Fish and shrimp farmers need to count what lives in their ponds. Waterworks need to see the bed round intakes and walls. Neither wants to send out a crewed boat or a diver. They need an uncrewed survey boat with a multibeam imaging sonar, brought in an estate car and launched from the bank.

The boat works in weedy, shallow, fresh or salt water, in full sun. It must turn on the spot. The operator must see the surface all round and be warned of a bank or post ahead. The battery is changed on the bank without tools. People lift the boat by the bow while its stern stands on concrete. The sonar head is also used by itself in deep water, and some customers will fit an instrument of their own instead.

This is a middle-priced professional tool: cost matters, but a lost boat costs the customer more. The maker is a small marine-instrument firm with its own assembly shop. It buys from the usual foundries, boat builders, machine and sheet-metal shops, plastics and rubber firms, printing services, electronics assemblers and chandlers.

| Need | Target or limit |
|---|---|
| Volume | 100 a year |
| Size, antennas off | 1.3 × 0.65 × 0.40 m |
| Mass, ready to launch | 24 kg |
| Draft with its own sonar | 200 mm |
| Endurance | 4 h at 1.5 m/s |
| Customer's instrument | 20 kg |
| Sonar aim, set before launch | level to 30° down |
| Sonar detail | 1° |
| Sonar head's depth | 300 m |
| Heading at rest | 0.5° |
| Radio range | 1.5 km |
| Hull protection | IP67 |
| Handling | hangs by the bow; set down on its stern at 2 g |
| Flooded | stays afloat |

# The design

**What the pond and the bank ask**

I plan on 21 kg ready to launch, or 206 N. Hung by the bow, the boat puts about 210 N on its handle. With the bow held up, a little under 60 per cent of the weight rests on the stern. At 2 g that is 2 × 206 × 0.58 / 2 = 120 N at each stern corner. The sonar sees 30 bar. The draft limit governs everything under the hull.

**A slim hull with shoulders**

A catamaran within the 650 mm beam would split battery and electronics between two narrow hulls, with two hatches to seal. A slim single hull has one hatch but rolls, and rolling smears the sonar picture. I take the slim hull and add a shallow sponson on each after quarter. As an estimate, each adds a waterline patch of 70 × 270 mm, 0.22 m out: 2 × 0.019 × 0.22² = 0.0018 m⁴. That is about what a 330 mm wide centre hull has by itself. The beam over the fender is 580 mm.

The sonar hangs in a recess amidships. At 35° down its lowest edge is still about 8 mm above the skegs under the thrusters. On flat ground the boat tips forward onto that edge, so the sonar's mount must bear its weight.

**Shells from sheet**

Each boat needs a hull, deck, hatch and hatch liner: 400 shells a year. Glass laminate is stiffer, but each lay-up occupies its mould for hours. Vacuum-formed ASA takes minutes, stands sunlight and comes coloured. The hull is 4 mm thick and the deck 3.8 mm. Forming asks for draft and round creases, R5.5 at the deck's shoulder. The two shells are bonded at an outside flange, which a rubber fender covers.

Five blocks of foam total 675 g at 40 kg/m³, or 17 L. They lift 16 kg. The plastic shells weigh almost nothing under water, so the remaining 15 kg or so stays up.

**Turning without a rudder**

One propeller with a rudder cannot turn a boat without also driving it ahead. For the same disc area as two 75 mm propellers it would be 106 mm across, and its duct 31 mm deeper, which breaks the draft limit. I use two ducted thrusters 276 mm apart. One ahead and one astern give at most 80 × 0.276 = 22 N m.

An inboard motor needs a shaft seal, which sand wears. These motors run flooded, with potted stators, polymer bushes and a ceramic thrust bearing. At 5,300 rpm a propeller that absorbs 450 W needs 450 / 555 = 0.81 N m. A 190 rpm/V motor gives 9.55 / 190 × 16 A = 0.80 N m, so the rated current leaves no margin; peak torque is 1.6 N m. The 16 A limit is 474 W from the pack, so with losses the propeller will run a little slower. The 80 N of thrust is an estimate.

Shrouds, nozzles and nose cones are moulded in ASA, and propellers in glass-filled nylon. One shot makes the duct with its guard bars, cable trough and screw bosses, which would be long work to mill. The blades run about 1.2 mm inside the duct. At set-down, 120 N acts 67 mm behind the nozzle's joint and opens it from below, so the third nozzle screw sits in a skeg at the bottom.

**A sonar head for 300 m**

The housing is two milled halves of 6061-T6, hard anodised. The rear half's 8 mm floor spans 63 mm between its end wall and the front half's spigot: 3 × 63² / (2 × 8²) = 93 MPa with both ends held, or 140 MPa if one end hinges. The alloy yields at about 276 MPa. Two rings of 1.5 mm cord lie in 1.2 mm of height, a squeeze of 20 per cent.

The bought receive array has 128 elements at 0.65 mm, so it is 83 mm long. At 1.2 MHz the wavelength is 1.23 mm and the beam 1.23 / 83 = 0.0148 rad, or 0.85°.

**Aiming it by hand**

A motor would need another sealed drive for a setting made once per site. A bent 3 mm aluminium stirrup holds the head on two pivot screws, and two more screws clamp it through curved slots. Each M5 screw gives 3 kN at 3 N m. The two in the slots hold 2 × 3,000 × 0.15 × 0.022 = 20 N m. The boat's weight on the lowered edge asks 206 × 0.051 = 10.5 N m; on a stone with the head level it asks 206 × 0.080 = 16.5 N m. Glass-epoxy washers keep the aluminium housing off the stirrup, and zinc anodes protect the housing and the thrusters' mounting rails.

**Eyes and aerials**

Two GNSS antennas stand 728 mm apart along the centreline. A 5 mm error between them turns the heading by 0.4°. A bought sealed dome camera pans all round with its own motors, and an ultrasonic sensor looks ahead. A small fixed camera on the starboard quarter looks astern. Two tall antennas carry control and video; they and two shorter ones screw off for the car.

**One hatch for everything**

The 29.6 V, 35 Ah pack holds 1,036 Wh. At an estimated 240 W that is 4.3 h. It measures 220 × 120 × 88 mm and lifts straight through a 350 × 158 mm opening after four star knobs, a plug and two straps. Battery and electronics stand on five trays that also pass the hatch.

The hatch seal is soft sponge, pressed from 10 to 6.5 mm where metal collars stop the lid. Bolts through the hull's bottom end in blind bonded inserts, so a loose bolt opens no hole.

**Leads that move or get wet**

Each thruster has a 12 mm cable in a slack loop from a sealed stern socket. The sonar's 5.5 mm lead hangs in a loop with 26 mm bends, so the head can tilt without pulling on its hull gland.

**Build and service**

Bulkheads, posts, plates and inserts are bonded into the hull, then the foam is poured. The deck is fitted out on the bench and bonded on. Trays follow by the hatch. Thrusters are wired on the bench; each comes off with a cross bolt, two screws and its stern plug.

**Check against the brief**

- Volume: the processes suit 100 a year; not costed, which takes quotes before release.
- Size: met, about 1.13 × 0.58 × 0.35 m with the cable loops.
- Mass: 21 kg by estimate; to be weighed.
- Draft: about 175 mm by estimate; to be tested in a tank.
- Endurance: 4.3 h on paper; the 240 W is to be tested. Four hours take 960 Wh, 93 per cent of a new pack, so an aged one will fall short: it needs more cells, or the boat must draw less. A 20 kg instrument and its floats ask more power and may bring it under 4 h; that needs its own run.
- Customer's instrument: met only in part. The boat displaces 38 L to its seam. Without sonar and mount it weighs 18.6 kg, so 20 kg carried dry makes 38.6 kg: missed. Hung in the water from six hard points and no denser than aluminium, it displaces 7.4 L and leaves about 7 L in reserve. Solid steel leaves only 2 L. Two detachable foam floats below the seam must be added for it, 20 L in all: flooded, 15 − 2.4 + 20 − 16 = 16.6 kg is left to carry, and they lift 19 kg. They add drag and beam, and must stay within the 650 mm.
- Sonar aim: met, 0 to 35°.
- Sonar detail: 0.85° ahead, but over 1° beyond about 30° to the side at 1.2 MHz; to be tested. Does the buyer need 1° there too? That takes a longer array.
- Depth: to be pressure-tested. The rear floor has margin, but the spigot that props it has walls of only 3.8 mm under its ring grooves, which are the least sure place. Their stress must be worked out before that test; if it is too high, a lower pocket inside the spigot thickens them.
- Heading, radio range and obstacle warning: to be tested. Low antennas over water are the risk, so the radio link must be worked out for the height of the antenna ashore.
- Turning on the spot: to be tested; a propeller pushes less astern, so the turning moment stays under 22 N m.
- All-round view: met from about 2.2 m out. Each mast stands 110 mm from the dome camera and hides about 10° on the quarter, and the hatch hides the first few metres of water astern. The fixed camera at the stern fills these gaps. The masts' shadows reach 60° off dead astern, so it has a view of 150°. It stands 568 mm behind the dome camera and 88 mm to starboard, and shows the farther shadow from (568 × 3.73 + 88) / (3.73 × 0.5 − 0.87) = 2,200 mm out. Nearer than that each mast still hides a strip up to 0.4 m wide, so the boat must turn a little to show what lies there. Will that do for the buyer? If not, it takes a camera on each side and a larger network switch. The stern camera takes the last free network port, and a customer's instrument uses the sonar's.
- Battery change without tools: met.
- Weed and full sun: not shown. The guard bars, with 10 mm gaps, must be tried in weed, and the heat of battery and electronics in the shut hull worked out.
- IP67: to be tested, and the main doubt. The hatch seal has 35 per cent of squeeze at the collars, but a pessimistic estimate is 14. The gaskets under the hull may fall from 20 to about 9 per cent on formed sheet. The bow antenna's ring is another possible leak. Any of these that lets water in needs a thicker seal.
- Hanging by the bow: four M4 screws share 210 N and pull their plates against the deck; to be tested. They must hold 2 × 38.6 × 9.81 = 757 N, a jerked lift with a 20 kg instrument, or the boat may fall on someone; if the deck gives, the plates must grow.
- Stern set-down: missed by estimate. The deck's stern edge reaches ASA's lasting stress at about 99 of the 120 N, or 1.65 g. With a 20 kg instrument, 2 g puts 38.6 × 9.81 × 0.58 = 220 N on each corner, so a strip bonded inside that edge, clear of the two cable sockets, must cut the stress by 60 per cent, which leaves about a tenth in hand; its thickness is to be worked out. The nozzles and thruster mounts take the same 220 N and must be tested with it.
- Flooded: met by calculation with the sonar, as the foam's 16 kg carry 15 kg, with 1.4 kg from the volume of the battery's 56 cells in reserve; missed with a 20 kg instrument until it has its floats.

**Still to do**

The model that follows has neither the stern strip nor the floats yet.

1. Pull the handle and size the stern strip; release waits for both, for the quotes, sums and tests above and for the buyer's answers on sonar detail and the view close in.
2. Draw and try the floats; only boats for instruments heavier than the sonar and its mount, 2.4 kg, wait, as a flooded boat without them can carry just 16 − 12.6 = 3.4 kg more, by a rough estimate.

design.py (build123d, millimetres) builds the pieces and their assembly, and ends with product, the parts list, where each made piece names the folder of its shop programs. Its other words: bodies: what moves as one, the first standing still; joins: how the copies of a body hold; joints: a tree, each at 0 in the pose drawn; holds_by: the pair that keeps a setting, or hand, or load; stops: copies that meet at the end of a range; cables: drawn only; order: each copy with the way it comes from, and how far; show: about six seconds of the product at work; in_place: wound, tied or threaded where it sits; yearly: how many are made in a year; spec: the ratings, loads, sizes and flows of such a product; drives: what moves each axis; tools: tool points with their payload; balances: it walks, flies, swims or balances. Part 1 of 4:

FILE: design.py
import functools
import math

from build123d import *


# ---- Shells. x runs forward from the transom, y to port, z up from the seam between hull and deck.
SEAM_HEIGHT = 221  # over the skegs of the pods
SIDES = (-1, 1)  # starboard, port
WALL, DECK_WALL = 4, 3.8
THINNING = 0.1  # what forming takes off the outer face
FENDER_R, FENDER_GRIP, FENDER_LIP = 7.5, 3, 6  # its nose; how far the flange reaches past its middle; its lips
RIM_INSET, RIM_Z = 9, 4.5  # from the fender's middle to the shells; where the deck rises from its flange
KEEL, DECK_TOP, FOREDECK, COVE, EDGE_R, BOSS_R = -128, 44, 18, 3, 8, 7
CREASE_R, TOOL_EASE = 5.5, 0.8  # a crease is as tight as the sheet forms, and the tool under it a little rounder

# Table of offsets, port side, from the transom round to the stem.
# fender (x, y) | hull: chine (x, y, z), keel flat (x, y) | deck: edge (inset, z), foot of the raised middle (x, y, z), its shoulder (x, y)
OFFSETS = [
    ((-3, 25), (14, 20, -128), (66, 12), (12, 36), (23, 24, 40), (33, 22)),
    ((-3, 80), (14, 60, -128), (66, 32), (12, 36), (23, 80, 40), (33, 80)),
    ((-3, 104), (13, 98, -102), (70, 44), (12, 36), (23, 104, 40), (33, 104)),
    ((-3, 155), (13, 156, -102), (76, 51), (9.6, 11), (22, 138, 23), (44, 107)),
    ((-3, 202), (13, 184, -102), (84, 55), (13, 9), (24, 162, 12), (54, 110)),
    ((28, 202), (40, 184, -102), (94, 57), (16, 9), (48, 165, 13), (66, 114)),
    ((62, 204), (66, 184, -102), (106, 58), (16, 9), (72, 167, 13), (80, 118)),
    ((88, 209), (95, 184, -102), (122, 58), (16, 9), (98, 168, 13), (100, 121)),
    ((122, 247), (130, 184, -102), (145, 58), (18, 10), (130, 167, 14), (130, 124)),
    ((152, 284), (170, 184, -102), (178, 58), (19, 11), (170, 163, 15), (170, 125)),
    ((195, 282), (212, 184, -102), (215, 68), (19, 11), (210, 161, 15), (210, 125)),
    ((247, 279), (262, 176, -103), (258, 110), (19, 11), (256, 160, 15), (256, 125)),
    ((297, 277), (315, 168, -103), (315, 110), (19, 11), (305, 160, 15), (305, 125)),
    ((332, 275), (358, 164, -101), (362, 110), (19, 11), (345, 160, 15), (345, 125)),
    ((378, 243), (402, 161, -100), (408, 110), (19, 11), (390, 159, 15), (390, 125)),
    ((442, 214), (452, 159, -98), (454, 100), (20, 12), (445, 154, 15), (445, 121)),
    ((500, 184), (505, 159, -96), (508, 92), (22, 13), (500, 148, 16), (500, 115)),
    ((560, 181), (562, 160, -96), (555, 88), (24, 15), (560, 143, 17), (555, 113)),
    ((650, 174), (650, 154, -92), (610, 76), (26, 17), (645, 131, FOREDECK), (608, 84)),
    ((740, 165), (735, 141, -82), (665, 56), (27, FOREDECK), (718, 106, FOREDECK), (640, 56)),
    ((820, 147), (807, 118, -72), (705, 38), (28, FOREDECK), (770, 72, FOREDECK), (654, 36)),
    ((890, 115), (864, 84, -64), (730, 24), (28, FOREDECK), (802, 44, FOREDECK), (661, 22)),
    ((950, 78), (895, 44, -62), (745, 12), (28, FOREDECK), (820, 24, FOREDECK), (665, 12)),
    ((984, 28), (910, 14, -60), (750, 4), (28, FOREDECK), (826, 8, FOREDECK), (666, 4)),
]
STEM_ROUND = 0.05  # how far the forefoot bellies out, as a share of its overhang
# Sponson lobes by row of the table: outer bilge, underside and root, each (x, y, z)
SPONSON = {
    8: ((134, 229, -46), (135, 212, -57), (131, 190, -62)),
    9: ((166, 263, -56), (169, 234, -70), (170, 189, -82)),
    10: ((202, 265, -64), (204, 238, -75), (209, 188, -90)),
    11: ((249, 263, -68), (252, 236, -76), (260, 184, -90)),
    12: ((296, 261, -71), (300, 234, -76), (312, 180, -88)),
    13: ((325, 257, -72), (332, 226, -75), (353, 177, -86)),
    14: ((370, 224, -62), (378, 203, -70), (397, 174, -84)),
    15: ((434, 196, -50), (439, 182, -66), (448, 170, -82)),
}
WELL, WELL_X, WELL_ROOF = [(207, 38), (262, 88), (430, 88)], 320, -90  # the sonar's recess
KEEL_BOX, KEEL_BOX_X, KEEL_BOX_Z = (168, 164), 100, -172  # between the pods; its buoyancy holds the stern up under a payload
BULKHEAD_T, BULKHEAD_TOP, FORE_BULKHEAD_X, AFT_BULKHEAD_X = 5, -4, 660, 188
SPONSON_FOAM_Y = 198
FOAM_STEPS = [(AFT_BULKHEAD_X + BULKHEAD_T, 163), (380, 120), (500, 68)]  # where the side foam steps inboard
QUARTER_FOAM_Y, QUARTER_FOAM_TOP = 68, -14
PLATE_T, THICK_PLATE_T = 3, 4  # 5052 sheet of stirrup, backing plates and electronics tray

HATCH_WALL, HATCH_RIM, HATCH_KNUCKLE, HATCH_TOP = 3.5, 47, 65, 76
HATCH_HALF, HATCH_NOSE_X = 117, 417
HATCH_TAIL = [(108, 56), (136, HATCH_HALF)]
HATCH_NOTCH_X, HATCH_NOTCH_HALF, HATCH_NOTCH_TOP = 134, 82, 63  # clears the stern pedestal
COAMING_INSET, COAMING_TOP, OPENING_INSET = 5, 63.1, 38
SEAL_WIDTH, SEAL_T = 7, 10  # soft EPDM sponge, ASTM D1056 2A1, squeezed by 35%
LINER_WALL, LINER_INSET, LINER_PAN_INSET, LINER_DEPTH = 2.9, 16, 40, 10  # the hatch's inner skin
LINER_TOP = HATCH_TOP - HATCH_WALL
KNOBS = [(x, 94 * side) for x in (154, 417) for side in SIDES]
KNOB_STUD = 15  # M5; it reaches the bush while the lid still lies on the unsqueezed seal
BUSH_D, BUSH_SHANK, BUSH_THREAD_DEPTH = 12, 14, 9
BUSH_COLLAR = LINER_TOP - LINER_WALL - COAMING_TOP

# ---- Deck fittings
PEDESTAL, PEDESTAL_TOP = [(16, 30), (62, 58), (150, 84)], 61
PUCK_D, PUCK_H, RING_D, RING_FLANGE, RING_COLLAR_D, RING_H = 57, 12, 76, 2.5, 61, 6
PUCK_SCREW_R, RING_STEM, RING_BORE = 19, 14, 10.5
GASKET_T, GASKET_SET, GASKET_LAND, GASKET_EYE = 1.5, 1.2, 4, 22  # 40 Shore A, free and squeezed; narrow, so that the screws can squeeze it
SPONGE_T, SPONGE_SET, BONDED_SEAL_T = 2, 1.3, 1
PUCK_Z = RING_H + 2 * GASKET_SET
HUMP_X, HUMP_Y, HUMP_TOP, HUMP_DRAFT, HOOD_Z = 608, 92, 84, 4, 59
HOOD_D, HOOD_BORE, HOOD_LENGTH, HOOD_RIM_D, HOOD_RIM_FROM = 34, 31, 44, 36, 35
HOOD_FLOOR, HOOD_STEM, HOOD_LEAD_HOLE = 5, 12, 8
MAST_X, MAST_Y, MAST_D, FERRULE_TOP, MAST_TOPS = 531, 90, 19, 128, (514, 312)
POCKET_X, POCKET_LENGTH, POCKET_WALL_Y, POCKET_FLOOR = 107, 58, 116, 18
WHIP_X, WHIP_Y, WHIP_TOP, STUB_TOP = 112, 145, 286, 208
VENT_CAP_D, VENT_CAP_H, VENT_NECK_D, VENT_NECK_H = 34, 4, 21, 8
SOCKET_FLANGE, ANTENNA_FOOT = 2.5, 6
SOCKET_THREAD, SOCKET_END, MAST_PLATE = 13, 16, [(503, 105), (555, 105), (580, 46), (646, 12)]
HANDLE_X, HANDLE_Y, HANDLE_PITCH, HANDLE_FOOT, HANDLE_BOW, HANDLE_RISE = 868, 67, 14, 6, 34, 8
HANDLE_PLATE_D, HANDLE_PLATE_T, HANDLE_THREAD_DEPTH = 36, 12, 7.5
HANDLE_BED = 0.12  # a film of sealant under its feet evens out the formed face
BIG_HOLE, SMALL_HOLE = 16.5, 12.5  # for M16 and M12 panel fittings
M3_CLEAR, M4_CLEAR, M5_CLEAR, M6_CLEAR, PILOT = 3.4, 4.5, 5.5, 6.6, 2.3
M3_CLINCH, M4_HEAD_CLEAR = 4.2, 10  # holes for a clinch standoff, and round a screw's head
INSERT_D, INSERT_HOLE, INSERT_FLANGE_D, INSERT_FLANGE_T, INSERT_H, INSERT_THREAD = 10, 10.3, 20, 2, 16, 11  # blind M6 inserts through the bottom
INSERT_NECK = GASKET_SET + WALL + THICK_PLATE_T

# ---- Pods. Stations are x along the propeller's axis.
POD_Y, POD_Z, POD_SEAT = 138, -172, -106
POD_TOP = POD_SEAT - GASKET_SET - POD_Z
DUCT_R, BORE_R, NECK_WIDTH, FLANGE_T, FLANGE_AFT, SHROUD_FORE = 42, 38.5, 64, 14.5, 8, 197
DRAFT, POD_WALL, LAP_R = 0.6, 3, 40.5
THROAT_X, THROAT_R, CONE_SHOULDER, CONE_TIP = -61, 36, -41, -79
SHROUD_AFT, INTAKE_LIP, INTAKE_RAKE, NOZZLE_END, NOZZLE_LAP, NOZZLE_TAB = -12, 46, 35, -80, 6, 3
BLEED_X, BLEED_ANGLE, BLEED_D, LIP_R = -24, 35, 3, 1.2  # the nozzle's air bleeds, from the top; the round of the intake's lip
TAB_SCREWS = [(23.5 * side, 42) for side in SIDES]
SKEG_W, SKEG_BOSS, SKEG_FIN, SKEG_PILOT, LUG_ROOT = 7, 13.5, 22, 11.5, 26  # a skeg under the shroud takes the nozzle's third screw
SKEG_SCREW = (0, -DUCT_R - SKEG_W / 2)
NOZZLE_SCREWS = [*TAB_SCREWS, SKEG_SCREW]
POD_CABLE_D, POD_CABLE_Z = 12, 56
RAIL_X, RAIL_LENGTH, RAIL_WIDTH, RAIL_T, RAIL_CROSS_HOLE = 98, 146, 56, 12, 4.2
FIXING_DROP = 8  # cross bolt and heel screws lie two diameters under the shroud's edge
RAIL_HEEL, RAIL_FORK, RAIL_FORK_END, HEEL_SCREW_Y, HEEL_THREAD_DEPTH = FLANGE_AFT + POD_WALL + 0.2 - RAIL_X, 20, -57, 19, 9  # its forked aft end
RAIL_WINDOWS, RAIL_ANODE = [(-23, 16), (30, 28)], (8, 22)
CLIP_BOSS, CLIP_BOSS_D, CLIP_BOSS_TOP, CLIP_PILOT, CLIP_PILOT_DEPTH = (77, -6), 8, 49.4, 3.1, 9  # in the shroud's trough, under the rail's window
PHASE_JOINT_X, PHASE_SOCKET, PHASE_PLUG = 100, 30, 22  # the motor's in-line connector under the rail
GUARD_BARS, GUARD_PITCH, GUARD_T, GUARD_DEPTH = 5, 13, 3, 7
RAIL_BOLTS = [(x, 16 * side) for x in (-44, 58) for side in SIDES]
HUB_R, BASE_AFT, BASE_MID, BASE_FORE, NOSE_TIP, NOSE_SCREW_Y, NOSE_SEAT = 23.5, 24, 30, 36, 74, 16, 39
BASE_LIP, LIP_BORE, BASE_COVE, TUBE_HOLE, PHASE_HOLE = 3, 44, 4.2, 14, 10  # the tube is bonded into its hole
ARM_T, ARM_ROUND, ARM_PLAY, ARM_THREAD_DEPTH = 6, 2, 0.15, 10
NOSE_WALL, NOSE_WELL, NOSE_NOTCH = 2, 6.5, [(BASE_FORE - 6, 6), (BASE_FORE + 23, 5.5)]
NOSE_SCREWS = [(NOSE_SCREW_Y * side, 0) for side in SIDES]
PHASE_Z = 15  # the stator's leads
TUBE_AFT, TUBE_FORE, TUBE_BORE, TUBE_SEAT_D, TUBE_D, TUBE_HEAD_D, TUBE_FLATS = -12, 38, 8, 11.94, 13.94, 20, 17
STATOR_AFT, STATOR_FORE, STATOR_D, MAGNET_AFT, MAGNET_FORE, MAGNET_D = -10, 20, 35, -8, 18, 39.9
END_PLAY = 0.1  # at each bush flange
BELL_D, BELL_BORE, BELL_STEP_D, BELL_MOUTH, BELL_BACK, BELL_BOSS_D, BELL_END = 43, 40, 38, 23, -23, 12, -29
THRUST_D, THRUST_H, THRUST_RACE, BUSH_FLANGE = 14, 5, 1.4, 1  # F6-14M thrust ball bearing
BELL_FLOOR = TUBE_AFT - BUSH_FLANGE - THRUST_H - END_PLAY
FLUSH_D, FLUSH_HOLES = 4, [(9 * y, 9 * z) for y in SIDES for z in SIDES]  # let water through the motor, and air and grit out
SHAFT_D, SHAFT_SEAT_D, SHAFT_HOLE, SHAFT_FORE = 5.95, 5.025, 5, 48  # runs in 6 mm bushes, pressed into the bell
SHAFT_AFT, CLIP_GROOVE_D, CLIP_GROOVE_W = BELL_END - 3, 4, 0.75  # for a DIN 6799 clip
COLLAR_D, COLLAR_LENGTH, COLLAR_X = 14, 8, TUBE_FORE + 1 + END_PLAY
PROP_R, PROP_PITCH, PROP_X, PROP_BACK, PROP_SCREW_Y, PROP_CREST_R, BLADES = 37.5, 90, 9, -26, 13, 24.1, 3
BLADE_SECTIONS = [(17, 24, 3.8), (24, 31, 3.4), (31, 37, 2.8), (38, 32, 2.2)]  # radius, chord, thickness

# ---- Sonar. x runs from its back, z from its underside.
SONAR_LENGTH, SONAR_WIDTH, SONAR_HEIGHT, SONAR_BACK_H, SONAR_SHELF_H, SONAR_SHELF_R = 148, 156, 62, 46, 32, 9
SONAR_CAMBER, SONAR_BACK_R = 5, 4  # of the top behind the step
SONAR_STEP, SONAR_JOINT, SONAR_BROW, SONAR_CORNER, SONAR_CROWN_R, SONAR_NOSE_R, SONAR_CHAMFER = 74, 92, 119, 12, 16, 5, 1.5
BAND_FROM, BAND_TO, BAND_T = 78, 96, 1  # a rubber band keeps silt out of the joint and its lock screws
CAVITY_W, CAVITY_H, CAVITY_R, CAVITY_FLOOR, CAVITY_Z = 132, 28, 11, 7, 22  # walls for 300 m of water
SPIGOT_END, SPIGOT_PLAY, GROOVES, GROOVE_W, GROOVE_DEPTH, CORD = 70, 0.05, (74.5, 79.5), 2, 1.15, 1.5
RELIEF, RELIEF_X, RING_LEAD_IN = 0.8, 83, 0.6  # the bore is wider at the lock screws, so that the rings pass their holes untouched
SONAR_POCKET_W, SONAR_POCKET_H, SONAR_POCKET_END = 100, 18, 114
LOCK_X, LOCK_DEPTH, RISER_X, RISER_D, RISER_THREAD = 86.5, 7, 110, 5, 9
RX_W, RX_H, RX_Z = 138, 12, 16
RX_DEPTH, ARRAY_LEAD_HOLE, FLEX_SLOT, FLEX_SLOT_END = 9, 5, (18, 6.4), SONAR_POCKET_END - 0.5
VISOR_CHORD, VISOR_T, VISOR_COVE, TX_CHORD, TX_RISE, TX_H, TX_Z = 112, 4, 7, 82, 25, 23, 45
TX_FLANGE_W, TX_FLANGE_T = 88, 1.5  # the transmit window's flange, let into the brow
RX_FOOT, TX_FOOT, FOOT_DEPTH, SEAT_R, SEAT_PLAY = (132, 11), (62, 12), 2, 3.4, 0.04  # each array's backing stands in a fitted seat
RX_END_ROOM = 0.3  # the receive seat's long sides aim the array, and its ends hold only epoxy
WINDOW_PLAY = 0.1  # glue line round a window
ANODE_Z, ANODE_DEPTH = 54, 8
SONAR_SOCKET_Z = 17
TAB_Y, TAB_INNER, TAB_ROOT, TAB_TOP, TAB_DEPTH = 55.5, 51, 66.8, 27, 8
BRACKET_T, BRACKET_Z, BRACKET_AFT, BRACKET_HALF = 1.5, 11, 9, 60
SONAR_BOARD, SONAR_BOARD_MID, SONAR_BOARD_X, SONAR_POST = (57, 98), -5, 42.5, 6
SONAR_PLUGS, FLEX_PITCH = {"J1": (-16.6, 31.2), "J2": (-8.8, -41.2)}, 22.8  # cable, transmit array
FLEX_PLUGS = [(19.8, FLEX_PITCH * (k - 1.5)) for k in range(4)]  # the receive array's four flex tails
SONAR_BOARD_HOLES = [(x, y * side) for x, y in ((-18.5, 42), (19.5, FLEX_PITCH)) for side in SIDES]
GAP_PAD, GAP_PAD_X = (36, 76, 5), -3  # leads the board's heat to its bracket
TILT_WASHER_D, CLAMP_WASHER_T = 15, 1  # ISO 7093
PIVOT_X, PIVOT_Z, PIVOT_ON_SONAR, CLAMP_R, SONAR_TILT, PIVOT_DEPTH = 343, -149, (68, 24), 22, 35, 8.5
STIRRUP_X, STIRRUP_LENGTH, STIRRUP_GAP, STIRRUP_EAR, STIRRUP_BEND_R = 338, 50, SONAR_WIDTH + 2, 8, 4
STIRRUP_DROP = WELL_ROOF - GASKET_SET - PIVOT_Z
STIRRUP_BOLTS = [(x, 40 * side) for x in (-14, 14) for side in SIDES]
HARD_POINTS = STIRRUP_BOLTS + [(67, 40 * side) for side in SIDES]  # a larger instrument takes all six, in place of stirrup and sonar
STIRRUP_PAD, GLAND_X = [(-27, 54), (80, 54)], 236
SONAR_LOOP_Y, SONAR_LOOP_Z, SONAR_LOOP_R = -60, KEEL - 30, 26  # the lead hangs slack from plug to gland, for the whole tilt
GLAND_FLANGE_D, GLAND_THREAD, GLAND_RING, GLAND_GROOVE, GLAND_WASHER_T = 26, 15, (16, 2), (2.7, 1.5), 2.5  # O-ring: bore, cord; groove: width, depth

# ---- Camera, a bought sealed unit. z runs from the deck.
CAMERA_X, CAMERA_FOOT_R, CAMERA_R = 594, 55.5, 59
COVER_LOW, COVER_HIGH, COVER_TOP_R, BEZEL_TOP, BEZEL_R = 22, 37, 49, 43, 35
DOME_R, DOME_Z, DOME_WALL = 29, 51, 1.5
CAMERA_SCREW_R, CAMERA_THREAD, PILLAR_D, CAMERA_LEAD_X, CAMERA_LEAD_HOLE = 43, 10, 7, 25, 14
CAMERA_GLAND_THREAD = 6.5  # M12 x 1.5, in the mast plate
CAMERA_SCREWS = [(CAMERA_SCREW_R * math.cos(math.radians(a)), CAMERA_SCREW_R * math.sin(math.radians(a))) for a in (0, 120, 240)]
CAMERA_WALL, CAMERA_FLOOR, SPINDLE_D, SPINDLE_LENGTH = 3, 18, 15, 10
BALL_R, BALL_HALF, TRUNNION_D, TRUNNION_LENGTH, LENS_D, GIMBAL_PLAY = 26, 15, 8, 6, 16, 0.1
STERN_CAMERA, STERN_CAMERA_FOOT, STERN_CAMERA_STEM = 36, 5, 10  # a fixed cube; its lens looks over the stern pedestal

# ---- Inside
# Five trays go in and out by the hatch, and every screw that holds one stands under the opening. So does the pack, which lifts straight out.
TRAY_Z = -71
TRAY_PLAN = [(242, 22), (390, 22), (390, 68), (470, 68), (470, 115), (374, 115), (374, 159), (242, 159)]  # to port; turned over, to starboard
POWER_TRAY_PLAN = [(28, 48), (140, 48), (140, 64), (241, 64), (241, 14), (218, 14)]
COMPUTER_TRAY_PLAN = [(448, 64), (590, 64)]
TRAY_TOP = TRAY_Z + PLATE_T
POST_D, POST_FOOT_D, POST_FOOT, POST_THREAD_DEPTH, KEEL_POST_D = 16, 24, 3, 13.5, 20
POWER_POSTS, PACK_POSTS = [(151, 14 * side) for side in SIDES], [(458, 34 * side) for side in SIDES]
COMPUTER_REST, POWER_REST = (575, 0), (90, 0)  # the third foot of computer tray and power tray
SHORT_POSTS = [(x, 34 * side) for x in (272, 375) for side in SIDES]  # on the roof of the sonar's recess
SHARED_POSTS, SIDE_TRAY_POSTS = SHORT_POSTS[:2], SHORT_POSTS[2:]  # the fore pair holds the side trays alone
BEARER_X, BEARER_Y, TENON_Y, TENON_W = 345, (98, 158), 150, 10  # a side tray's third foot, with a tenon that locates it
PACK, PACK_X, PACK_SOCKET_X, PACK_POLE_PITCH, PACK_HANDLE = (220, 120, 88), 357, -96, 16, (110, 20, 30)  # 56 cells of size 21700
PACK_TRAY_T, PACK_TRAY_H, PACK_TRAY_IN, PACK_TRAY_RELIEF, PAD_T = 2, 30, (PACK[0] + 5, PACK[1] + 5), 8, 5
STRAP_X, STRAP_W, STRAP_T, STRAP_SLOT_Z = (-72, 72), 25, 1.5, 20
PACK_TRAY_Z = TRAY_TOP
PACK_Z = PACK_TRAY_Z + PACK_TRAY_T + PAD_T
LOOM_X, LOOM_Y, LOOM_D, LOOM_POST, P_CLIP_T, P_CLIP_REACH = 250, 100, 12, 30, 1.2, 14  # a clipped loom passes each side of the pack
LOOM_Z = TRAY_TOP + LOOM_POST + P_CLIP_T + LOOM_D / 2
PHASE_JOINT_Y, TROUGH_Z = CLIP_BOSS[1] - P_CLIP_REACH, CLIP_BOSS_TOP + P_CLIP_T - LOOM_D / 2
EAR_T, EAR_OUT = 3, 5  # every module's two ears
# x, y, length, width, height, sockets; the converter has one to spare for a payload, which takes the sonar's on the switch
MODULES = {
    "Computer": (533, -31, 90, 64, 30, 3), "Converter": (533, 33, 84, 56, 24, 9),
    "Network switch": (314, -90, 84, 40, 20, 7), "Cellular router": (314, -136, 80, 40, 20, 3), "Video radio": (418, -90, 80, 40, 20, 3),
    "Autopilot": (314, 90, 84, 44, 16, 10), "GNSS receiver": (314, 136, 80, 44, 16, 5), "Control radio": (418, 90, 80, 44, 16, 3),
}
ESC, ESC_AT = (74, 34, 20, 4), [(193.5, 45 * side) for side in SIDES]
BOARD_T, POWER_BOARD, POWER_BOARD_AT, POWER_POST = 1.6, (110, 86), (86, 0), 10  # under the fixed deck, out of the drips
POWER_BOARD_HOLES = [(x, 38 * side) for x in (-50, 50) for side in SIDES]
POWER_PLUGS = {"J1": (46, 18), "J2": (46, -18), "J3": (-44, -20), "J4": (-44, 20), "J5": (-44, 0), "J6": (38, -36), "J7": (-22, 37)}
XT60_PITCH, FUSES_AT = 7.2, [(-22, 20 * side) for side in SIDES]


# ---- Places

def leaning(origin, outboard=0, forward=0):
    """A place whose z leans from upright toward its own side of the boat, and toward the bow."""
    return Pos(*origin) * Rot(-math.copysign(outboard, origin[1]), 0, 0) * Rot(0, forward, 0)


def spots(place, points, z=0):
    return [place * Pos(x, y, z) for x, y in points]


BOAT = Pos(0, 0, SEAM_HEIGHT)
FORWARD, AFT, DOWN = Rot(0, 90, 0), Rot(0, -90, 0), Rot(180, 0, 0)  # where a piece's z points
OUTBOARD = {side: Rot(-90 * side, 0, 0) for side in SIDES}
PUCK_SEATS = [Pos(62, 0, PEDESTAL_TOP), leaning((788, 0, 26), forward=8)]
PUCK_SCREWS = [(PUCK_SCREW_R * math.cos(math.radians(a)), PUCK_SCREW_R * math.sin(math.radians(a))) for a in (0, 120, 240)]
MAST_SEATS = [Pos(MAST_X, MAST_Y * side, DECK_TOP) for side in SIDES]
WHIP_SEATS = [Pos(WHIP_X, WHIP_Y * side, POCKET_FLOOR) for side in SIDES]
LIGHT_SEATS = [leaning((514, 129.8 * side, 31), outboard=41, forward=3) for side in SIDES]
BUTTON_SEAT = leaning((187, -140.4, 32), outboard=38, forward=0.5)
VENT_SEAT, STERN_CAMERA_SEAT = Pos(48, 88, DECK_TOP), Pos(48, -88, DECK_TOP)
HANDLE_SEATS = [Pos(HANDLE_X, HANDLE_Y * side, FOREDECK) for side in SIDES]
HANDLE_SCREWS = [(0, HANDLE_PITCH / 2 * side) for side in SIDES]
HOOD_SEAT = leaning((HUMP_X, HUMP_Y, HOOD_Z), forward=90 - HUMP_DRAFT)
STERN_SEATS = [leaning((7.5, 84 * side, 20), forward=-84.6) for side in SIDES]
DRAIN_SEAT = leaning((11.8, 24, -92), forward=-93.5)
GLAND_SEAT = Pos(GLAND_X, 0, WELL_ROOF) * DOWN
UNBACKED_SEATS = [*LIGHT_SEATS, BUTTON_SEAT, HOOD_SEAT, *STERN_SEATS]  # their nuts bear on a second rubber washer
M16_SEATS = [*MAST_SEATS, *UNBACKED_SEATS]
M12_SEATS = [*WHIP_SEATS, VENT_SEAT, DRAIN_SEAT, STERN_CAMERA_SEAT]
CAMERA_SEAT = Pos(CAMERA_X, 0, DECK_TOP)
RAIL_SEATS = [Pos(RAIL_X, POD_Y * side, POD_SEAT) for side in SIDES]
STIRRUP_SEAT = Pos(STIRRUP_X, 0, WELL_ROOF)
POD_AXES = [Pos(0, POD_Y * side, POD_Z) for side in SIDES]
ARM_TIPS, ARM_SCREW_SEATS = ([Rot(90 * k, 0, 0) * Pos(BASE_MID, 0, r) for k in range(4)] for r in (BORE_R - ARM_PLAY, DUCT_R - 0.4))
BLEED_SEATS = [Rot(BLEED_ANGLE * side, 0, 0) * Pos(BLEED_X, 0, DUCT_R) for side in SIDES]
POD_BOLT_SEATS = [Pos(RAIL_X, DUCT_R * side, POD_TOP - FIXING_DROP) * OUTBOARD[side] for side in SIDES]
HEEL_SCREWS = [(HEEL_SCREW_Y * side, POD_TOP - FIXING_DROP) for side in SIDES]
SONAR_SEAT = Pos(PIVOT_X, 0, PIVOT_Z) * Rot(0, SONAR_TILT, 0) * Pos(-PIVOT_ON_SONAR[0], 0, -PIVOT_ON_SONAR[1])
SONAR_SCREWS = [(PIVOT_ON_SONAR[0] - back, side) for back in (0, CLAMP_R) for side in SIDES]
POWER_SEAT = Pos(*POWER_BOARD_AT, TRAY_Z + POWER_POST)
MODULE_SCREWS = [(x + (length / 2 + EAR_OUT) * end, y) for x, y, length, *_ in MODULES.values() for end in SIDES]
LOOM_POSTS = [(LOOM_X, (LOOM_Y + P_CLIP_REACH) * side) for side in SIDES]
BATTERY_TRAY_SCREWS, BATTERY_TRAY_WINDOWS = ([(x - PACK_X, y) for x, y in posts] for posts in (SHARED_POSTS + PACK_POSTS, SIDE_TRAY_POSTS))
ESC_SCREWS = [(x + (ESC[0] / 2 + EAR_OUT) * end, y) for x, y in ESC_AT for end in SIDES]
COMPUTER_TRAY_SCREWS, SIDE_TRAY_SCREWS = MODULE_SCREWS[:4], MODULE_SCREWS[-6:]
INSERT_SEATS = [*(place for rail in RAIL_SEATS for place in spots(rail, RAIL_BOLTS)), *spots(STIRRUP_SEAT, HARD_POINTS)]

# Holes through the shells: the place on the outside, and the diameter
DECK_HOLES = [
    *((place, BIG_HOLE) for place in M16_SEATS + PUCK_SEATS),
    *((place, SMALL_HOLE) for place in [*WHIP_SEATS, VENT_SEAT, STERN_CAMERA_SEAT]),
    (CAMERA_SEAT * Pos(CAMERA_LEAD_X, 0, 0), CAMERA_LEAD_HOLE),
    *((place, 8.5) for place in spots(Pos(), KNOBS, COAMING_TOP)),
    *((place, M4_CLEAR) for foot in HANDLE_SEATS for place in spots(foot, HANDLE_SCREWS)),
    *((place, M3_CLEAR) for place in spots(CAMERA_SEAT, CAMERA_SCREWS)),
]
HULL_HOLES = [
    (DRAIN_SEAT, SMALL_HOLE), (GLAND_SEAT, SMALL_HOLE),
    *((place * DOWN, INSERT_HOLE) for place in INSERT_SEATS),
]
ON_BASE, UNDER_TOP = (Align.CENTER, Align.CENTER, Align.MIN), (Align.CENTER, Align.CENTER, Align.MAX)


# ---- Shells

def faired(points, slope=False, steps=2):
    """Points, or tangents, of the fair curve (a cubic B-spline) that rounds every corner of a polygon."""
    out = []
    for k in range((len(points) - 3) * steps):
        i, t = k // steps, k % steps / steps
        s = 1 - t
        weights = (-3 * s * s, 9 * t * t - 12 * t, 12 * s - 9 * s * s, 3 * t * t) if slope else (s**3, 3 * t**3 - 6 * t * t + 4, 3 * s**3 - 6 * s * s + 4, t**3)
        out.append(sum((p * (w / 6) for p, w in zip(points[i:], weights)), Vector()))
    return out


def all_round(port):
    """A port half and its mirror image, as a ring that starts at the transom."""
    ring = list(port) + [Vector(p.X, -p.Y, p.Z) for p in reversed(port)]
    return [ring[-1], *ring, *ring[:2]]


def closed_spline(points):
    """A smooth loop through the points, in four quarters."""
    count, ring = len(points) // 4, points * 2
    slopes = [((ring[k + 1] - ring[k - 1]) * 8 - ring[k + 2] + ring[k - 2]) / 12 for k in range(0, len(points) + 1, count)]
    return Wire([Edge.make_spline(ring[k * count :][: count + 1], slopes[k : k + 2], parameters=list(range(count + 1)), scale=False) for k in range(4)])


def sheer(inset, z=0):
    """The port half of the fender's polygon, moved inboard."""
    ring = all_round([Vector(*row[0], z) for row in OFFSETS])[: len(OFFSETS) + 2]
    inward = [(b - a).normalized().cross(Vector(0, 0, 1)) for a, b in zip(ring, ring[1:])]
    return [p + (m + n) * (inset / (1 + m.dot(n))) for p, m, n in zip(ring[1:], inward, inward[1:])]


def sheer_line(outset, z=0):
    ring = all_round(sheer(0, z))
    return closed_spline([p - t.normalized().cross(Vector(0, 0, 1)) * outset for p, t in zip(faired(ring), faired(ring, True))])


def lofted(ribs, wall):
    """A smooth body through ribs that run from the rim to a flat; with wall, the room inside it."""
    rim, up = ribs[0][0].Z, math.copysign(1, ribs[0][-1].Z)
    ribs = [[rib[0] * 2 - rib[1], *rib] for rib in ribs]
    rings = []
    for level, rise in zip(zip(*(faired(rib, False, 3) for rib in ribs)), zip(*(faired(rib, True, 3) for rib in ribs))):
        level, rise = all_round(level), all_round(rise)
        rings.append([p + along.cross(across).normalized() * (up * wall) for p, along, across in zip(faired(level), faired(level, True), faired(rise))])
    rings[0] = [p + (q - p) * ((rim - p.Z) / (q.Z - p.Z)) for p, q in zip(*rings[:2])]
    return Solid.make_loft([closed_spline(ring) for ring in rings[:-2]])


def between(a, b, *shares):
    return [a + (b - a) * share for share in shares]


def hull_ribs():
    ribs = []
    for k, (row, top, rim) in enumerate(zip(OFFSETS, sheer(RIM_INSET - 1, 10), sheer(RIM_INSET + 1, -14))):
        chine, flat = Vector(row[1]), Vector(*row[2], KEEL)
        belly = Vector(0, 0, -STEM_ROUND * max(rim.X - chine.X, 0))
        side = [p + belly * f for p, f in zip(between(rim, chine, 0.2, 0.4, 0.6, 0.8), (0.8, 1, 0.9, 0.5))]
        if k in SPONSON:
            side = [*map(Vector, SPONSON[k]), *between(Vector(SPONSON[k][-1]), chine, 0.4)]
        floor = between(chine, flat, 0.4, 0.85)
        for p in floor if chine.X < 220 else []:  # flat quarters over the pods
            p.Z = chine.Z
        step = 0.11 if chine.X < 200 else 0.05  # sets the radius at the keel flat
        ribs.append([top, rim, *side, chine, *floor, *between(flat, Vector(min(flat.X + 60, WELL_X), 0, KEEL), 0, step, 2 * step, 3 * step)])
    return ribs


def edges_on(body, *shapes):
    """The body's edges that lie on all of the shapes."""
    return [edge for edge in body.edges() if all(shape.distance_to(edge @ 0.5) < 0.01 for shape in shapes)]


def deck_skin(wall):
    """Straight bands from the rim to the deck's edge, to the foot of the raised middle and to its shoulder; with wall, the room inside."""
    edge = [sheer(*row[3])[k] for k, row in enumerate(OFFSETS)]
    rim = [p + (q - p) * ((-1 - p.Z) / (q.Z - p.Z)) for p, q in zip(sheer(RIM_INSET, RIM_Z), edge)]
    lines = [all_round(line) for line in (rim, edge, [Vector(row[4]) for row in OFFSETS], [Vector(*row[5], DECK_TOP) for row in OFFSETS])]
    down, ribs = Vector(0, 0, -1), []
    for rib, ways in zip(zip(*map(faired, lines)), zip(*(faired(line, True) for line in lines))):
        upper = [way.cross(q - p).normalized() for p, q, way in zip(rib, rib[1:], ways)] + [down]
        lower = [Vector(upper[0].X, upper[0].Y, -upper[0].Z)] + [way.cross(q - p).normalized() for p, q, way in zip(rib, rib[1:], ways[1:])]
        ribs.append([p + (m + n) * (wall / (1 + m.dot(n))) for p, m, n in zip(rib, lower, upper)])
    rings = [closed_spline(list(ring)) for ring in zip(*ribs)]
    with BuildPart() as skin:
        add(Solid.make_loft(rings, ruled=True))
        fillet(edges_on(skin.part, rings[1]), EDGE_R - wall)
    return skin.part


def pad(plan, base, top, draft, radius, wall=0):
    """A drafted boss with a round edge on the plan at base; with wall, the room inside it."""
    up = math.copysign(1, top - base)
    with BuildPart() as boss:
        with BuildSketch(Plane.XY.offset(base)):
            add(plan)
            if wall:
                offset(amount=-wall / math.cos(math.radians(draft)))
        extrude(amount=abs(top - base) - wall, taper=draft)
        fillet(boss.edges().group_by(Axis.Z)[-1], radius - wall)
        if up < 0:
            mirror(about=Plane.XY.offset(base), mode=Mode.REPLACE)
    return boss.part


def rounded_plan(corners, radius):
    with BuildSketch() as plan:
        Polygon(*corners, align=None)
        fillet(plan.vertices(), radius)
    return plan.sketch


def oblong(x, y, length, width, radius):
    with BuildSketch() as plan:
        with Locations((x, y)):
            RectangleRounded(length, width, radius)
    return plan.sketch


def both_sides(port):
    return [(x, -y) for x, y in port] + port[::-1]


def hatch_plan(inset, least_radius=7):
    """The hatch's outline: a round nose, straight sides and a cropped tail."""
    with BuildSketch() as plan:
        Polygon(*both_sides(HATCH_TAIL + [(HATCH_NOSE_X, HATCH_HALF)]), align=None)
        with Locations((HATCH_NOSE_X, 0)):
            Circle(HATCH_HALF)
        if inset:
            offset(amount=-inset, kind=Kind.INTERSECTION)
        fillet(plan.vertices().filter_by_position(Axis.X, 0, HATCH_NOSE_X - 1), max(24 - inset, least_radius))
    return plan.sketch


def seat(place, d, wall, depth=10, draft=55):
    """A low round boss that gives a fitting a flat face, outside and inside."""
    with BuildSketch() as plan:
        Circle(d / 2 + 3 + depth * math.tan(math.radians(draft)))
    return place * pad(plan.sketch, -depth, 0, draft, 8, wall)


def hump(wall):
    """The obstacle sensor's fairing: a steep face ahead, and a back that runs down toward the deck."""
    foot, length, width = 12, 60, 58
    toe = HUMP_X + (HOOD_Z - foot) * math.tan(math.radians(HUMP_DRAFT))
    with BuildPart() as fairing:
        with BuildSketch(Plane.XY.offset(foot)):
            with Locations((toe - length / 2, HUMP_Y)):
                Rectangle(length - 2 * wall, width - 2 * wall)
        extrude(amount=90, taper=HUMP_DRAFT)
        split(bisect_by=Plane(leaning((HUMP_X, HUMP_Y, HUMP_TOP), forward=-22)).offset(-wall), keep=Keep.BOTTOM)
        fillet(fairing.edges().filter_by_position(Axis.Z, foot + 1, 200), 12 - wall)
    return fairing.part


@functools.cache
def hull_body(wall):
    """The hull's outside, or with wall its inside, which is also the forming tool."""
    shell = lofted(hull_ribs(), wall)
    seats = [pad(oblong(RAIL_X, POD_Y * side, RAIL_LENGTH + 16, RAIL_WIDTH + 20, 22), POD_SEAT + 14, POD_SEAT, 20, 8, wall) for side in SIDES]
    keel_box = pad(oblong(KEEL_BOX_X, 0, *KEEL_BOX, 36), POD_SEAT + 14, KEEL_BOX_Z, 4, 18, wall)
    well = pad(rounded_plan(both_sides(WELL), 36), KEEL - 2, WELL_ROOF, 6, 6, -wall)
    with BuildPart() as body:
        add(shell)
        add(well, mode=Mode.SUBTRACT)
        fillet([edge for face in body.faces() for rim in face.inner_wires() for edge in rim.edges()], 10 - wall)
        add([*seats, keel_box])
    return body.part


@functools.cache
def deck_body(wall):
    """The deck's outside, or with wall its inside, which is also the forming tool."""
    shell, fairing, puck_seat = deck_skin(wall), hump(wall), seat(PUCK_SEATS[1], RING_D, wall)
    ease = TOOL_EASE if wall else 0
    coaming = pad(hatch_plan(COAMING_INSET), DECK_TOP - 10, COAMING_TOP, 5, BOSS_R + ease, wall)
    pedestal = pad(rounded_plan(both_sides(PEDESTAL), 16), DECK_TOP - 14, PEDESTAL_TOP, 6, BOSS_R + ease, wall)
    pockets = [pad(oblong(POCKET_X, side * (POCKET_WALL_Y + 50), POCKET_LENGTH, 100, 18), DECK_TOP + 4, POCKET_FLOOR, 4, 3, -wall) for side in SIDES]
    with BuildPart() as body:
        add(shell)
        add(pockets, mode=Mode.SUBTRACT)
        shoulder = body.faces().sort_by(Axis.Z)[-1].edges()
        rims = [edge for pocket in pockets for edge in edges_on(body.part, shell.shell(), pocket.shell()) if edge not in shoulder]
        fillet([*shoulder, *rims], CREASE_R + ease - wall)
        add(coaming)
        fillet(edges_on(body.part, coaming.shell(), shell.shell()), COVE + wall)
        add([pedestal, fairing, puck_seat])
    return body.part


def make_hull():
    outside, inside = hull_body(0), hull_body(WALL)
    with BuildPart() as hull:
        add(outside)
        split(bisect_by=Plane.XY, keep=Keep.BOTTOM)
        extrude(Face(sheer_line(FENDER_GRIP)), WALL, dir=(0, 0, -1))  # bonding flange
        add(inside, mode=Mode.SUBTRACT)
        add([Solid.make_cylinder(d / 2, WALL + 2, Plane(place).offset(-WALL - 1)) for place, d in HULL_HOLES], mode=Mode.SUBTRACT)
    return hull.part


def make_deck():
    outside, inside = deck_body(0), deck_body(DECK_WALL)
    with BuildPart() as deck:
        add(outside)
        split(bisect_by=Plane.XY)
        extrude(Face(sheer_line(FENDER_GRIP)), DECK_WALL, dir=(0, 0, 1))  # bonding flange
        add(inside, mode=Mode.SUBTRACT)
        extrude(Pos(0, 0, COAMING_TOP) * hatch_plan(OPENING_INSET), DECK_WALL + 1, both=True, mode=Mode.SUBTRACT)
        add([Solid.make_cylinder(d / 2, DECK_WALL + 3, Plane(place).offset(-DECK_WALL - 1.5)) for place, d in DECK_HOLES], mode=Mode.SUBTRACT)
    return deck.part


@functools.cache
def hatch_body(wall):
    skirt, bevel = hatch_plan(wall), hatch_plan(wall * math.sqrt(2) - 2)
    with BuildPart() as body:
        extrude(Pos(0, 0, HATCH_KNUCKLE - 4) * bevel, HATCH_TOP - HATCH_KNUCKLE + 4 - wall, taper=45)
        extrude(Pos(0, 0, HATCH_KNUCKLE - 4) * bevel, -30)
        extrude(Pos(0, 0, HATCH_RIM - 8) * skirt, 40, taper=4, mode=Mode.INTERSECT)
        fillet([e for e in body.edges().filter_by(Plane.XY) if e.center().Z > HATCH_RIM], 6 - wall)
    return body.part


def make_hatch():
    outside, inside = hatch_body(0), hatch_body(HATCH_WALL)
    with BuildPart() as hatch:
        add(outside)
        split(bisect_by=Plane.XY.offset(HATCH_RIM))
        add(inside, mode=Mode.SUBTRACT)
        with Locations((HATCH_NOTCH_X, 0, HATCH_NOTCH_TOP)):
            Box(40, 2 * HATCH_NOTCH_HALF, 20, align=(Align.MAX, Align.CENTER, Align.MAX), mode=Mode.SUBTRACT)
        with Locations(spots(Pos(), KNOBS, HATCH_TOP)):
            Hole(M6_CLEAR / 2, 5)
    return hatch.part


def liner_pan(wall):
    """The liner's dished middle, or with wall its inside, which is also the forming tool."""
    return pad(hatch_plan(LINER_PAN_INSET, 14), LINER_TOP, LINER_TOP - LINER_DEPTH - LINER_WALL, 10, 6, wall)


def make_hatch_liner():
    """Bonded under the hatch, it makes a closed box of it; its flange bears on the seal and the bushes."""
    outside, inside = liner_pan(0), liner_pan(LINER_WALL)
    with BuildPart() as liner:
        extrude(Pos(0, 0, LINER_TOP) * hatch_plan(LINER_INSET), -LINER_WALL)
        add(outside)
        add(inside, mode=Mode.SUBTRACT)
        with Locations(spots(Pos(), KNOBS, LINER_TOP)):
            Hole(M6_CLEAR / 2)
    return liner.part


def make_fender():
    nose = [sheer_line(FENDER_R * math.cos(math.radians(a)), FENDER_R * math.sin(math.radians(a))) for a in range(-80, 81, 20)]
    crown = FENDER_R * math.sin(math.radians(80))
    with BuildPart() as fender:
        add(Solid.make_loft(nose))
        extrude(Face(sheer_line(-FENDER_LIP)), crown + 1, both=True, mode=Mode.SUBTRACT)
        extrude(Face(sheer_line(FENDER_GRIP, -WALL)), WALL + DECK_WALL, dir=(0, 0, 1), mode=Mode.SUBTRACT)
    return fender.part


def make_hatch_seal():
    with BuildPart() as seal:
        extrude(hatch_plan(OPENING_INSET - 1 - SEAL_WIDTH), SEAL_T)
        extrude(hatch_plan(OPENING_INSET - 1), SEAL_T, mode=Mode.SUBTRACT)
    return seal.part


def hull_room(x0, x1, y0, y1, top):
    """What a box holds of the room inside the hull."""
    return hull_body(WALL) & Solid.make_box(x1 - x0, y1 - y0, top - KEEL_BOX_Z, Plane((x0, y0, KEEL_BOX_Z)))


def make_fore_bulkhead():
    outline = hull_room(FORE_BULKHEAD_X, 1000, -300, 300, BULKHEAD_TOP).faces().filter_by(Plane.YZ).sort_by(Axis.X)[0]
    with BuildPart() as bulkhead:
        extrude(outline, BULKHEAD_T, dir=(-1, 0, 0))
    return bulkhead.part

def make_aft_bulkhead():
    """A frame across the centre hull, a glue line inside it."""
    section = hull_room(AFT_BULKHEAD_X, AFT_BULKHEAD_X + 2, 0, SPONSON_FOAM_Y - 2, BULKHEAD_TOP).faces().filter_by(Plane.YZ).sort_by(Axis.X)[0]
    bilge = section.edges().filter_by(GeomType.BSPLINE).sort_by(SortBy.LENGTH)[-1]
    port = sorted(((0.999 * p.Y, p.Z + 0.1) for p in (bilge @ (k / 120) for k in range(121))), key=lambda p: p[0])
    with BuildPart() as bulkhead:
        with BuildSketch(Plane.YZ.offset(AFT_BULKHEAD_X)):
            with BuildLine():
                for side in SIDES:
                    Spline(*((y * side, z) for y, z in port))
                (keel_y, keel_z), (y, z) = port[0], port[-1]
                Line((-keel_y, keel_z), (keel_y, keel_z))
                Polyline((y, z), (y, BULKHEAD_TOP), (-y, BULKHEAD_TOP), (-y, z))
            make_face()
            RectangleRounded(300, -2 * QUARTER_FOAM_TOP, 6, mode=Mode.SUBTRACT)  # way for the harness
            RectangleRounded(2 * QUARTER_FOAM_Y, -2 * TRAY_Z, 3, mode=Mode.SUBTRACT)  # the power tray lies on this edge
            with Locations((0, keel_z)):
                Circle(10, mode=Mode.SUBTRACT)  # limber hole
        extrude(amount=BULKHEAD_T)
    return bulkhead.part


def make_tray_bearer():
    """Stands across the bilge under a side tray."""
    outline = hull_room(BEARER_X + BULKHEAD_T, BEARER_X + 2 * BULKHEAD_T, *BEARER_Y, TRAY_Z).faces().filter_by(Plane.YZ).sort_by(Axis.X)[0]
    with BuildPart() as bearer:
        extrude(outline, BULKHEAD_T, dir=(-1, 0, 0))
        with Locations((BEARER_X + BULKHEAD_T / 2, TENON_Y, TRAY_Z)):
            Box(BULKHEAD_T, TENON_W, PLATE_T - 0.5, align=ON_BASE)
        chamfer(bearer.edges().group_by(Axis.Z)[-1].filter_by(Axis.X), 1)
    return bearer.part


def make_bow_foam():
    room = hull_room(FORE_BULKHEAD_X, 1000, -300, 300, BULKHEAD_TOP)
    with BuildPart() as foam:
        add(room)
    return foam.part


def make_side_foam(side):
    """Fills a sponson and the room beside the trays, poured against a dam."""
    dam, inside = [(0, 300), (0, SPONSON_FOAM_Y)], hull_body(WALL)
    for x, y in [*FOAM_STEPS, (FORE_BULKHEAD_X - BULKHEAD_T, 300)]:
        dam += [(x, dam[-1][1]), (x, y)]
    with BuildPart() as foam:
        with BuildSketch(Plane.XY.offset(KEEL)):
            Polygon(*[(x, y * side) for x, y in dam][::side], align=None)
        extrude(amount=BULKHEAD_TOP - KEEL)
        add(inside, mode=Mode.INTERSECT)
    return foam.part


def make_quarter_foam(side):
    """Fills the quarter over a pod, and keeps the stern of a flooded boat up."""
    rail = RAIL_SEATS[side > 0]
    room = hull_room(0, AFT_BULKHEAD_X, *sorted((QUARTER_FOAM_Y * side, SPONSON_FOAM_Y * side)), QUARTER_FOAM_TOP)
    with BuildPart() as foam:
        add(room)
        extrude(rail * pod_plate_outline(), WALL + THICK_PLATE_T, mode=Mode.SUBTRACT)
        extrude(rail * holes(RAIL_BOLTS, INSERT_FLANGE_D), WALL + THICK_PLATE_T + INSERT_FLANGE_T, mode=Mode.SUBTRACT)
        extrude(rail * holes(RAIL_BOLTS, INSERT_D), INSERT_H - GASKET_SET, mode=Mode.SUBTRACT)
    return foam.part


def make_hull_insert():
    """Bonded in from inside. Its thread is blind, and a bolt clamps metal on its neck, which leaves the gasket its set thickness."""
    with BuildPart() as insert:
        extrude(disc(INSERT_D), INSERT_H)
        chamfer(insert.edges().filter_by(GeomType.CIRCLE), 0.4)
        extrude(disc(INSERT_FLANGE_D, INSERT_NECK), INSERT_FLANGE_T)
        extrude(disc(6), INSERT_THREAD, mode=Mode.SUBTRACT)  # M6
        extrude(disc(5), INSERT_THREAD + 2, mode=Mode.SUBTRACT)
    return insert.part


# ---- Sketches that many pieces share

def half_section(*points):
    """(radius, z) corners, to revolve about z."""
    return Face(Wire.make_polygon([(r, 0, z) for r, z in points]))


def long_section(*points):
    """(radius, x) corners, to revolve about x."""
    return Face(Wire.make_polygon([(x, r * math.sqrt(0.5), -r * math.sqrt(0.5)) for r, x in points]))


def disc(d, z=0):
    return Face(Wire.make_circle(d / 2, Plane.XY.offset(z)))


def across(x, sketch):
    """A sketch in (y, z), stood across the x axis."""
    return Plane.YZ.offset(x) * sketch


def hexagon(flats, z=0):
    r = flats / math.sqrt(3)
    return Face(Wire.make_polygon([(r * math.cos(k * math.pi / 3), r * math.sin(k * math.pi / 3), z) for k in range(6)]))


def holes(points, d):
    with BuildSketch() as sketch:
        with Locations(*points):
            Circle(d / 2)
    return sketch.sketch


# ---- Deck fittings

def make_hatch_bush():
    """Takes a knob's M5 stud in a blind hole; its collar stops the hatch when the seal is squeezed."""
    with BuildPart() as bush:
        extrude(disc(BUSH_D), BUSH_COLLAR)
        extrude(disc(8), -BUSH_SHANK)  # M8
        chamfer(bush.edges().group_by(Axis.Z)[0], 0.8)
        extrude(disc(5, BUSH_COLLAR), -BUSH_THREAD_DEPTH, mode=Mode.SUBTRACT)
        extrude(disc(4.2, BUSH_COLLAR), -BUSH_THREAD_DEPTH - 1.5, mode=Mode.SUBTRACT)
    return bush.part


def make_star_knob():
    with BuildPart() as knob:
        with BuildSketch(Plane.XY.offset(4)) as star:
            Circle(15)
            with PolarLocations(16, 6):
                Circle(5, mode=Mode.SUBTRACT)
            fillet(star.vertices(), 2)
        extrude(amount=6)
        fillet(knob.edges().group_by(Axis.Z)[-1], 1.5)
        revolve(half_section((0, -KNOB_STUD), (2.5, -KNOB_STUD), (2.5, 0), (6, 0), (7.5, 4), (7.5, 10), (5, 11.5), (0, 11.5)))
    return knob.part


def make_puck_ring():
    """Screws into a nut that is bonded under the deck, so that it comes off from outside with its puck."""
    with BuildPart() as ring:
        extrude(disc(RING_D), RING_FLANGE)
        chamfer(ring.edges().group_by(Axis.Z)[-1], 1)
        extrude(disc(RING_COLLAR_D), RING_H)
        extrude(disc(16), -RING_STEM)  # M16 x 1
        chamfer(ring.edges().group_by(Axis.Z)[0], 0.7)
        Hole(RING_BORE / 2)  # passes an SMA plug
        with Locations([place * DOWN for place in spots(Pos(), PUCK_SCREWS)]):
            CounterSinkHole(M3_CLEAR / 2, 3.4, counter_sink_angle=90)
    return ring.part


def make_puck_gasket():
    return make_ring(PUCK_D - 2 - 2 * GASKET_LAND, PUCK_D - 2, GASKET_T)


def make_gnss_puck():
    with BuildPart() as puck:
        extrude(disc(PUCK_D), PUCK_H, taper=4)
        fillet(puck.edges().group_by(Axis.Z)[-1], 5)
        extrude(disc(6.35), -5)  # SMA socket
        extrude(holes(PUCK_SCREWS, 3), 7, mode=Mode.SUBTRACT)
    return puck.part


def make_antenna_socket(body_d, barrel_d, flange_d):
    with BuildPart() as socket:
        extrude(disc(flange_d), SOCKET_FLANGE)
        chamfer(socket.edges().group_by(Axis.Z)[-1], 1)
        extrude(hexagon(body_d + 2), ANTENNA_FOOT)
        extrude(disc(barrel_d), ANTENNA_FOOT + 10)
        extrude(disc(body_d), -SOCKET_THREAD)
        extrude(disc(6), -SOCKET_END)  # crimp ferrule
    return socket.part


def make_mast_ferrule():
    top = FERRULE_TOP - DECK_TOP - ANTENNA_FOOT
    with BuildPart() as ferrule:
        revolve(half_section((0, 0), (9.5, 0), (9.5, top - 30), (8.5, top - 27), (10.3, top - 23), (10.3, top), (0, top)))
        for z in range(16, top - 30, 4):  # grip ribs
            revolve(half_section((9.5, z - 1), (8.8, z), (9.5, z + 1)), mode=Mode.SUBTRACT)
        extrude(disc(15.9), 11, mode=Mode.SUBTRACT)  # N plug, 5/8-24
    return ferrule.part


def make_mast_tube(top):
    with BuildPart() as tube:
        extrude(disc(MAST_D + 3, top - FERRULE_TOP), -20)  # end cap
        fillet(tube.edges().group_by(Axis.Z)[-1], 3)
        extrude(disc(MAST_D), top - FERRULE_TOP - 20)
    return tube.part


def make_whip_antenna():
    top = WHIP_TOP - POCKET_FLOOR - ANTENNA_FOOT
    with BuildPart() as whip:
        revolve(half_section((0, 0), (7, 0), (7, 34), (6, 52), (3.5, 70), (2.5, top - 16), (3.5, top - 14), (3.5, top), (0, top)))
        fillet(whip.edges().group_by(Axis.Z)[-1], 2)
        extrude(disc(11.1), 11, mode=Mode.SUBTRACT)  # TNC plug, 7/16-28
    return whip.part


def make_stub_antenna():
    top = STUB_TOP - POCKET_FLOOR - ANTENNA_FOOT
    with BuildPart() as stub:
        revolve(half_section((0, 0), (7, 0), (7, 34), (6, 38), (5.5, 110), (4, top), (0, top)))
        fillet(stub.edges().group_by(Axis.Z)[-1], 3)
        extrude(disc(11.1), 11, mode=Mode.SUBTRACT)  # TNC plug, 7/16-28
    return stub.part


def make_bezel(d, height):
    """The body of a 16 mm panel lamp or push button."""
    with BuildPart() as bezel:
        extrude(disc(d), height)
        chamfer(bezel.edges().group_by(Axis.Z)[-1], 1.2)
        extrude(disc(16), -16)
    return bezel.part


def make_cap(d, height, radius):
    with BuildPart() as cap:
        extrude(disc(d), height)
        fillet(cap.edges().group_by(Axis.Z)[-1], radius)
    return cap.part


def make_vent():
    """A low mushroom vent; its membrane lies under the rain cap."""
    with BuildPart() as vent:
        extrude(disc(VENT_CAP_D, VENT_NECK_H), VENT_CAP_H)
        fillet(vent.edges().group_by(Axis.Z)[-1], 3)
        extrude(disc(VENT_NECK_D), VENT_NECK_H)
        extrude(hexagon(22), 3)
        extrude(disc(12), -10)
        extrude(disc(6), -10, mode=Mode.SUBTRACT)
        for plane in (Plane.XZ, Plane.YZ):  # ports over the membrane
            extrude(plane * oblong(0, 5.5, 9, 4, 1.5), VENT_NECK_D, both=True, mode=Mode.SUBTRACT)
    return vent.part


def make_drain_plug():
    with BuildPart() as plug:
        extrude(disc(17), 2)
        extrude(hexagon(13), 7)
        extrude(disc(12), -18)
    return plug.part


def make_gland(thread_length, bore):
    """An M12 cable gland, tightened on its cable."""
    with BuildPart() as gland:
        extrude(disc(13), 19)
        fillet(gland.edges().group_by(Axis.Z)[-1], 3)
        extrude(hexagon(14), 4.6)
        extrude(hexagon(14, 8), 7)
        extrude(disc(12), -thread_length)
        Hole(bore / 2)
    return gland.part


def make_hull_gland():
    """Its flange is drawn hard against the hull, with an O-ring shut in a groove."""
    body, (bore, cord), (width, depth) = make_gland(GLAND_THREAD, 5.6), GLAND_RING, GLAND_GROOVE
    with BuildPart() as gland:
        add(body)
        extrude(disc(GLAND_FLANGE_D) - disc(12), 4)
        extrude(disc(bore + cord + width) - disc(bore + cord - width), depth, mode=Mode.SUBTRACT)
    return gland.part


def make_pod_socket():
    with BuildPart() as socket:
        revolve(half_section((0, -13), (8, -13), (8, 0), (11, 0), (11, 3), (8, 3), (8, 13), (6, 13), (6, 8), (0, 8)))
    return socket.part


def make_pod_plug():
    with BuildPart() as plug:
        revolve(half_section((8, 0), (11, 0), (11, 14), (9.5, 15), (9.5, 27), (11, 28), (11, 36), (7.5, 42), (0, 42), (0, 10.5), (8, 10.5)))
        with PolarLocations(11.6, 10):  # finger grooves
            Cylinder(1.5, 40, align=ON_BASE, mode=Mode.SUBTRACT)
    return plug.part


def make_handle():
    root = HANDLE_Y - 15
    with BuildPart() as handle:
        with BuildSketch():
            with Locations(*((0, HANDLE_Y * side) for side in SIDES)):
                RectangleRounded(28, 38, 12)
        extrude(amount=HANDLE_FOOT)
        fillet(handle.edges().group_by(Axis.Z)[-1], 3)
        for side in SIDES:  # cuffs over the ends of the webbing
            add(pad(oblong(6, (root - 6) * side, 30, 20, 8), 0.5, 14.5, 8, 4))
        with BuildLine() as spine:
            ThreePointArc((9, 6 - root, HANDLE_RISE), (HANDLE_BOW, 0, HANDLE_RISE), (9, root - 6, HANDLE_RISE))
        path = spine.edges()[0]
        sections = [Plane(path @ (k / 14), x_dir=(path % (k / 14)).cross(Vector(0, 0, 1)), z_dir=path % (k / 14)) for k in range(15)]
        with BuildSketch(sections[0]):
            Ellipse(9, 6)
        sweep(path=path)
        with BuildSketch(*sections[2:-2]):  # ribs
            Ellipse(11, 8)
        extrude(amount=2.6, both=True)
        extrude(holes([(x, y + HANDLE_Y * side) for x, y in HANDLE_SCREWS for side in SIDES], M4_CLEAR), HANDLE_FOOT, mode=Mode.SUBTRACT)
    return handle.part


def make_handle_plate():
    """Bonded under the deck; its holes are blind, so that the handle's screws let no water in."""
    with BuildPart() as plate:
        extrude(disc(HANDLE_PLATE_D), -HANDLE_PLATE_T)
        with Locations(*HANDLE_SCREWS):
            Hole(2, HANDLE_THREAD_DEPTH)  # M4
            Hole(1.65, HANDLE_THREAD_DEPTH + 1.5)
    return plate.part


def make_mast_plate():
    """Bonded under the deck, it spreads a knock on either antenna and takes the camera's screws and gland."""
    with BuildPart() as plate:
        extrude(rounded_plan(both_sides(MAST_PLATE), 10), THICK_PLATE_T)
        extrude(holes([(MAST_X, MAST_Y * side) for side in SIDES], BIG_HOLE), THICK_PLATE_T, mode=Mode.SUBTRACT)
        extrude(holes([(CAMERA_X + CAMERA_LEAD_X, 0)], 12), THICK_PLATE_T, mode=Mode.SUBTRACT)  # M12 x 1.5
        extrude(Pos(CAMERA_X, 0) * holes(CAMERA_SCREWS, M3_CLEAR), THICK_PLATE_T, mode=Mode.SUBTRACT)
    return plate.part


def make_sensor_hood():
    with BuildPart() as hood:
        extrude(disc(HOOD_D), HOOD_LENGTH)
        extrude(disc(HOOD_RIM_D, HOOD_RIM_FROM), HOOD_LENGTH - HOOD_RIM_FROM)
        extrude(disc(16), -HOOD_STEM)  # M16 x 1
        chamfer(hood.edges().group_by(Axis.Z)[0] + hood.edges().group_by(Axis.Z)[-1], 0.7)
        revolve(half_section((7.2, 0), (8, 0), (8, -2), (7.2, -2)), mode=Mode.SUBTRACT)  # thread relief
        extrude(disc(HOOD_BORE, HOOD_FLOOR), HOOD_LENGTH, mode=Mode.SUBTRACT)
        Hole(HOOD_LEAD_HOLE / 2)
    return hood.part


# ---- Pods

RAKE = Plane(leaning((INTAKE_LIP, 0, -DUCT_R), forward=-INTAKE_RAKE))
FLANGE_UNDERSIDE = Plane(leaning((SHROUD_AFT, 0, POD_TOP - FLANGE_T), forward=-DRAFT))
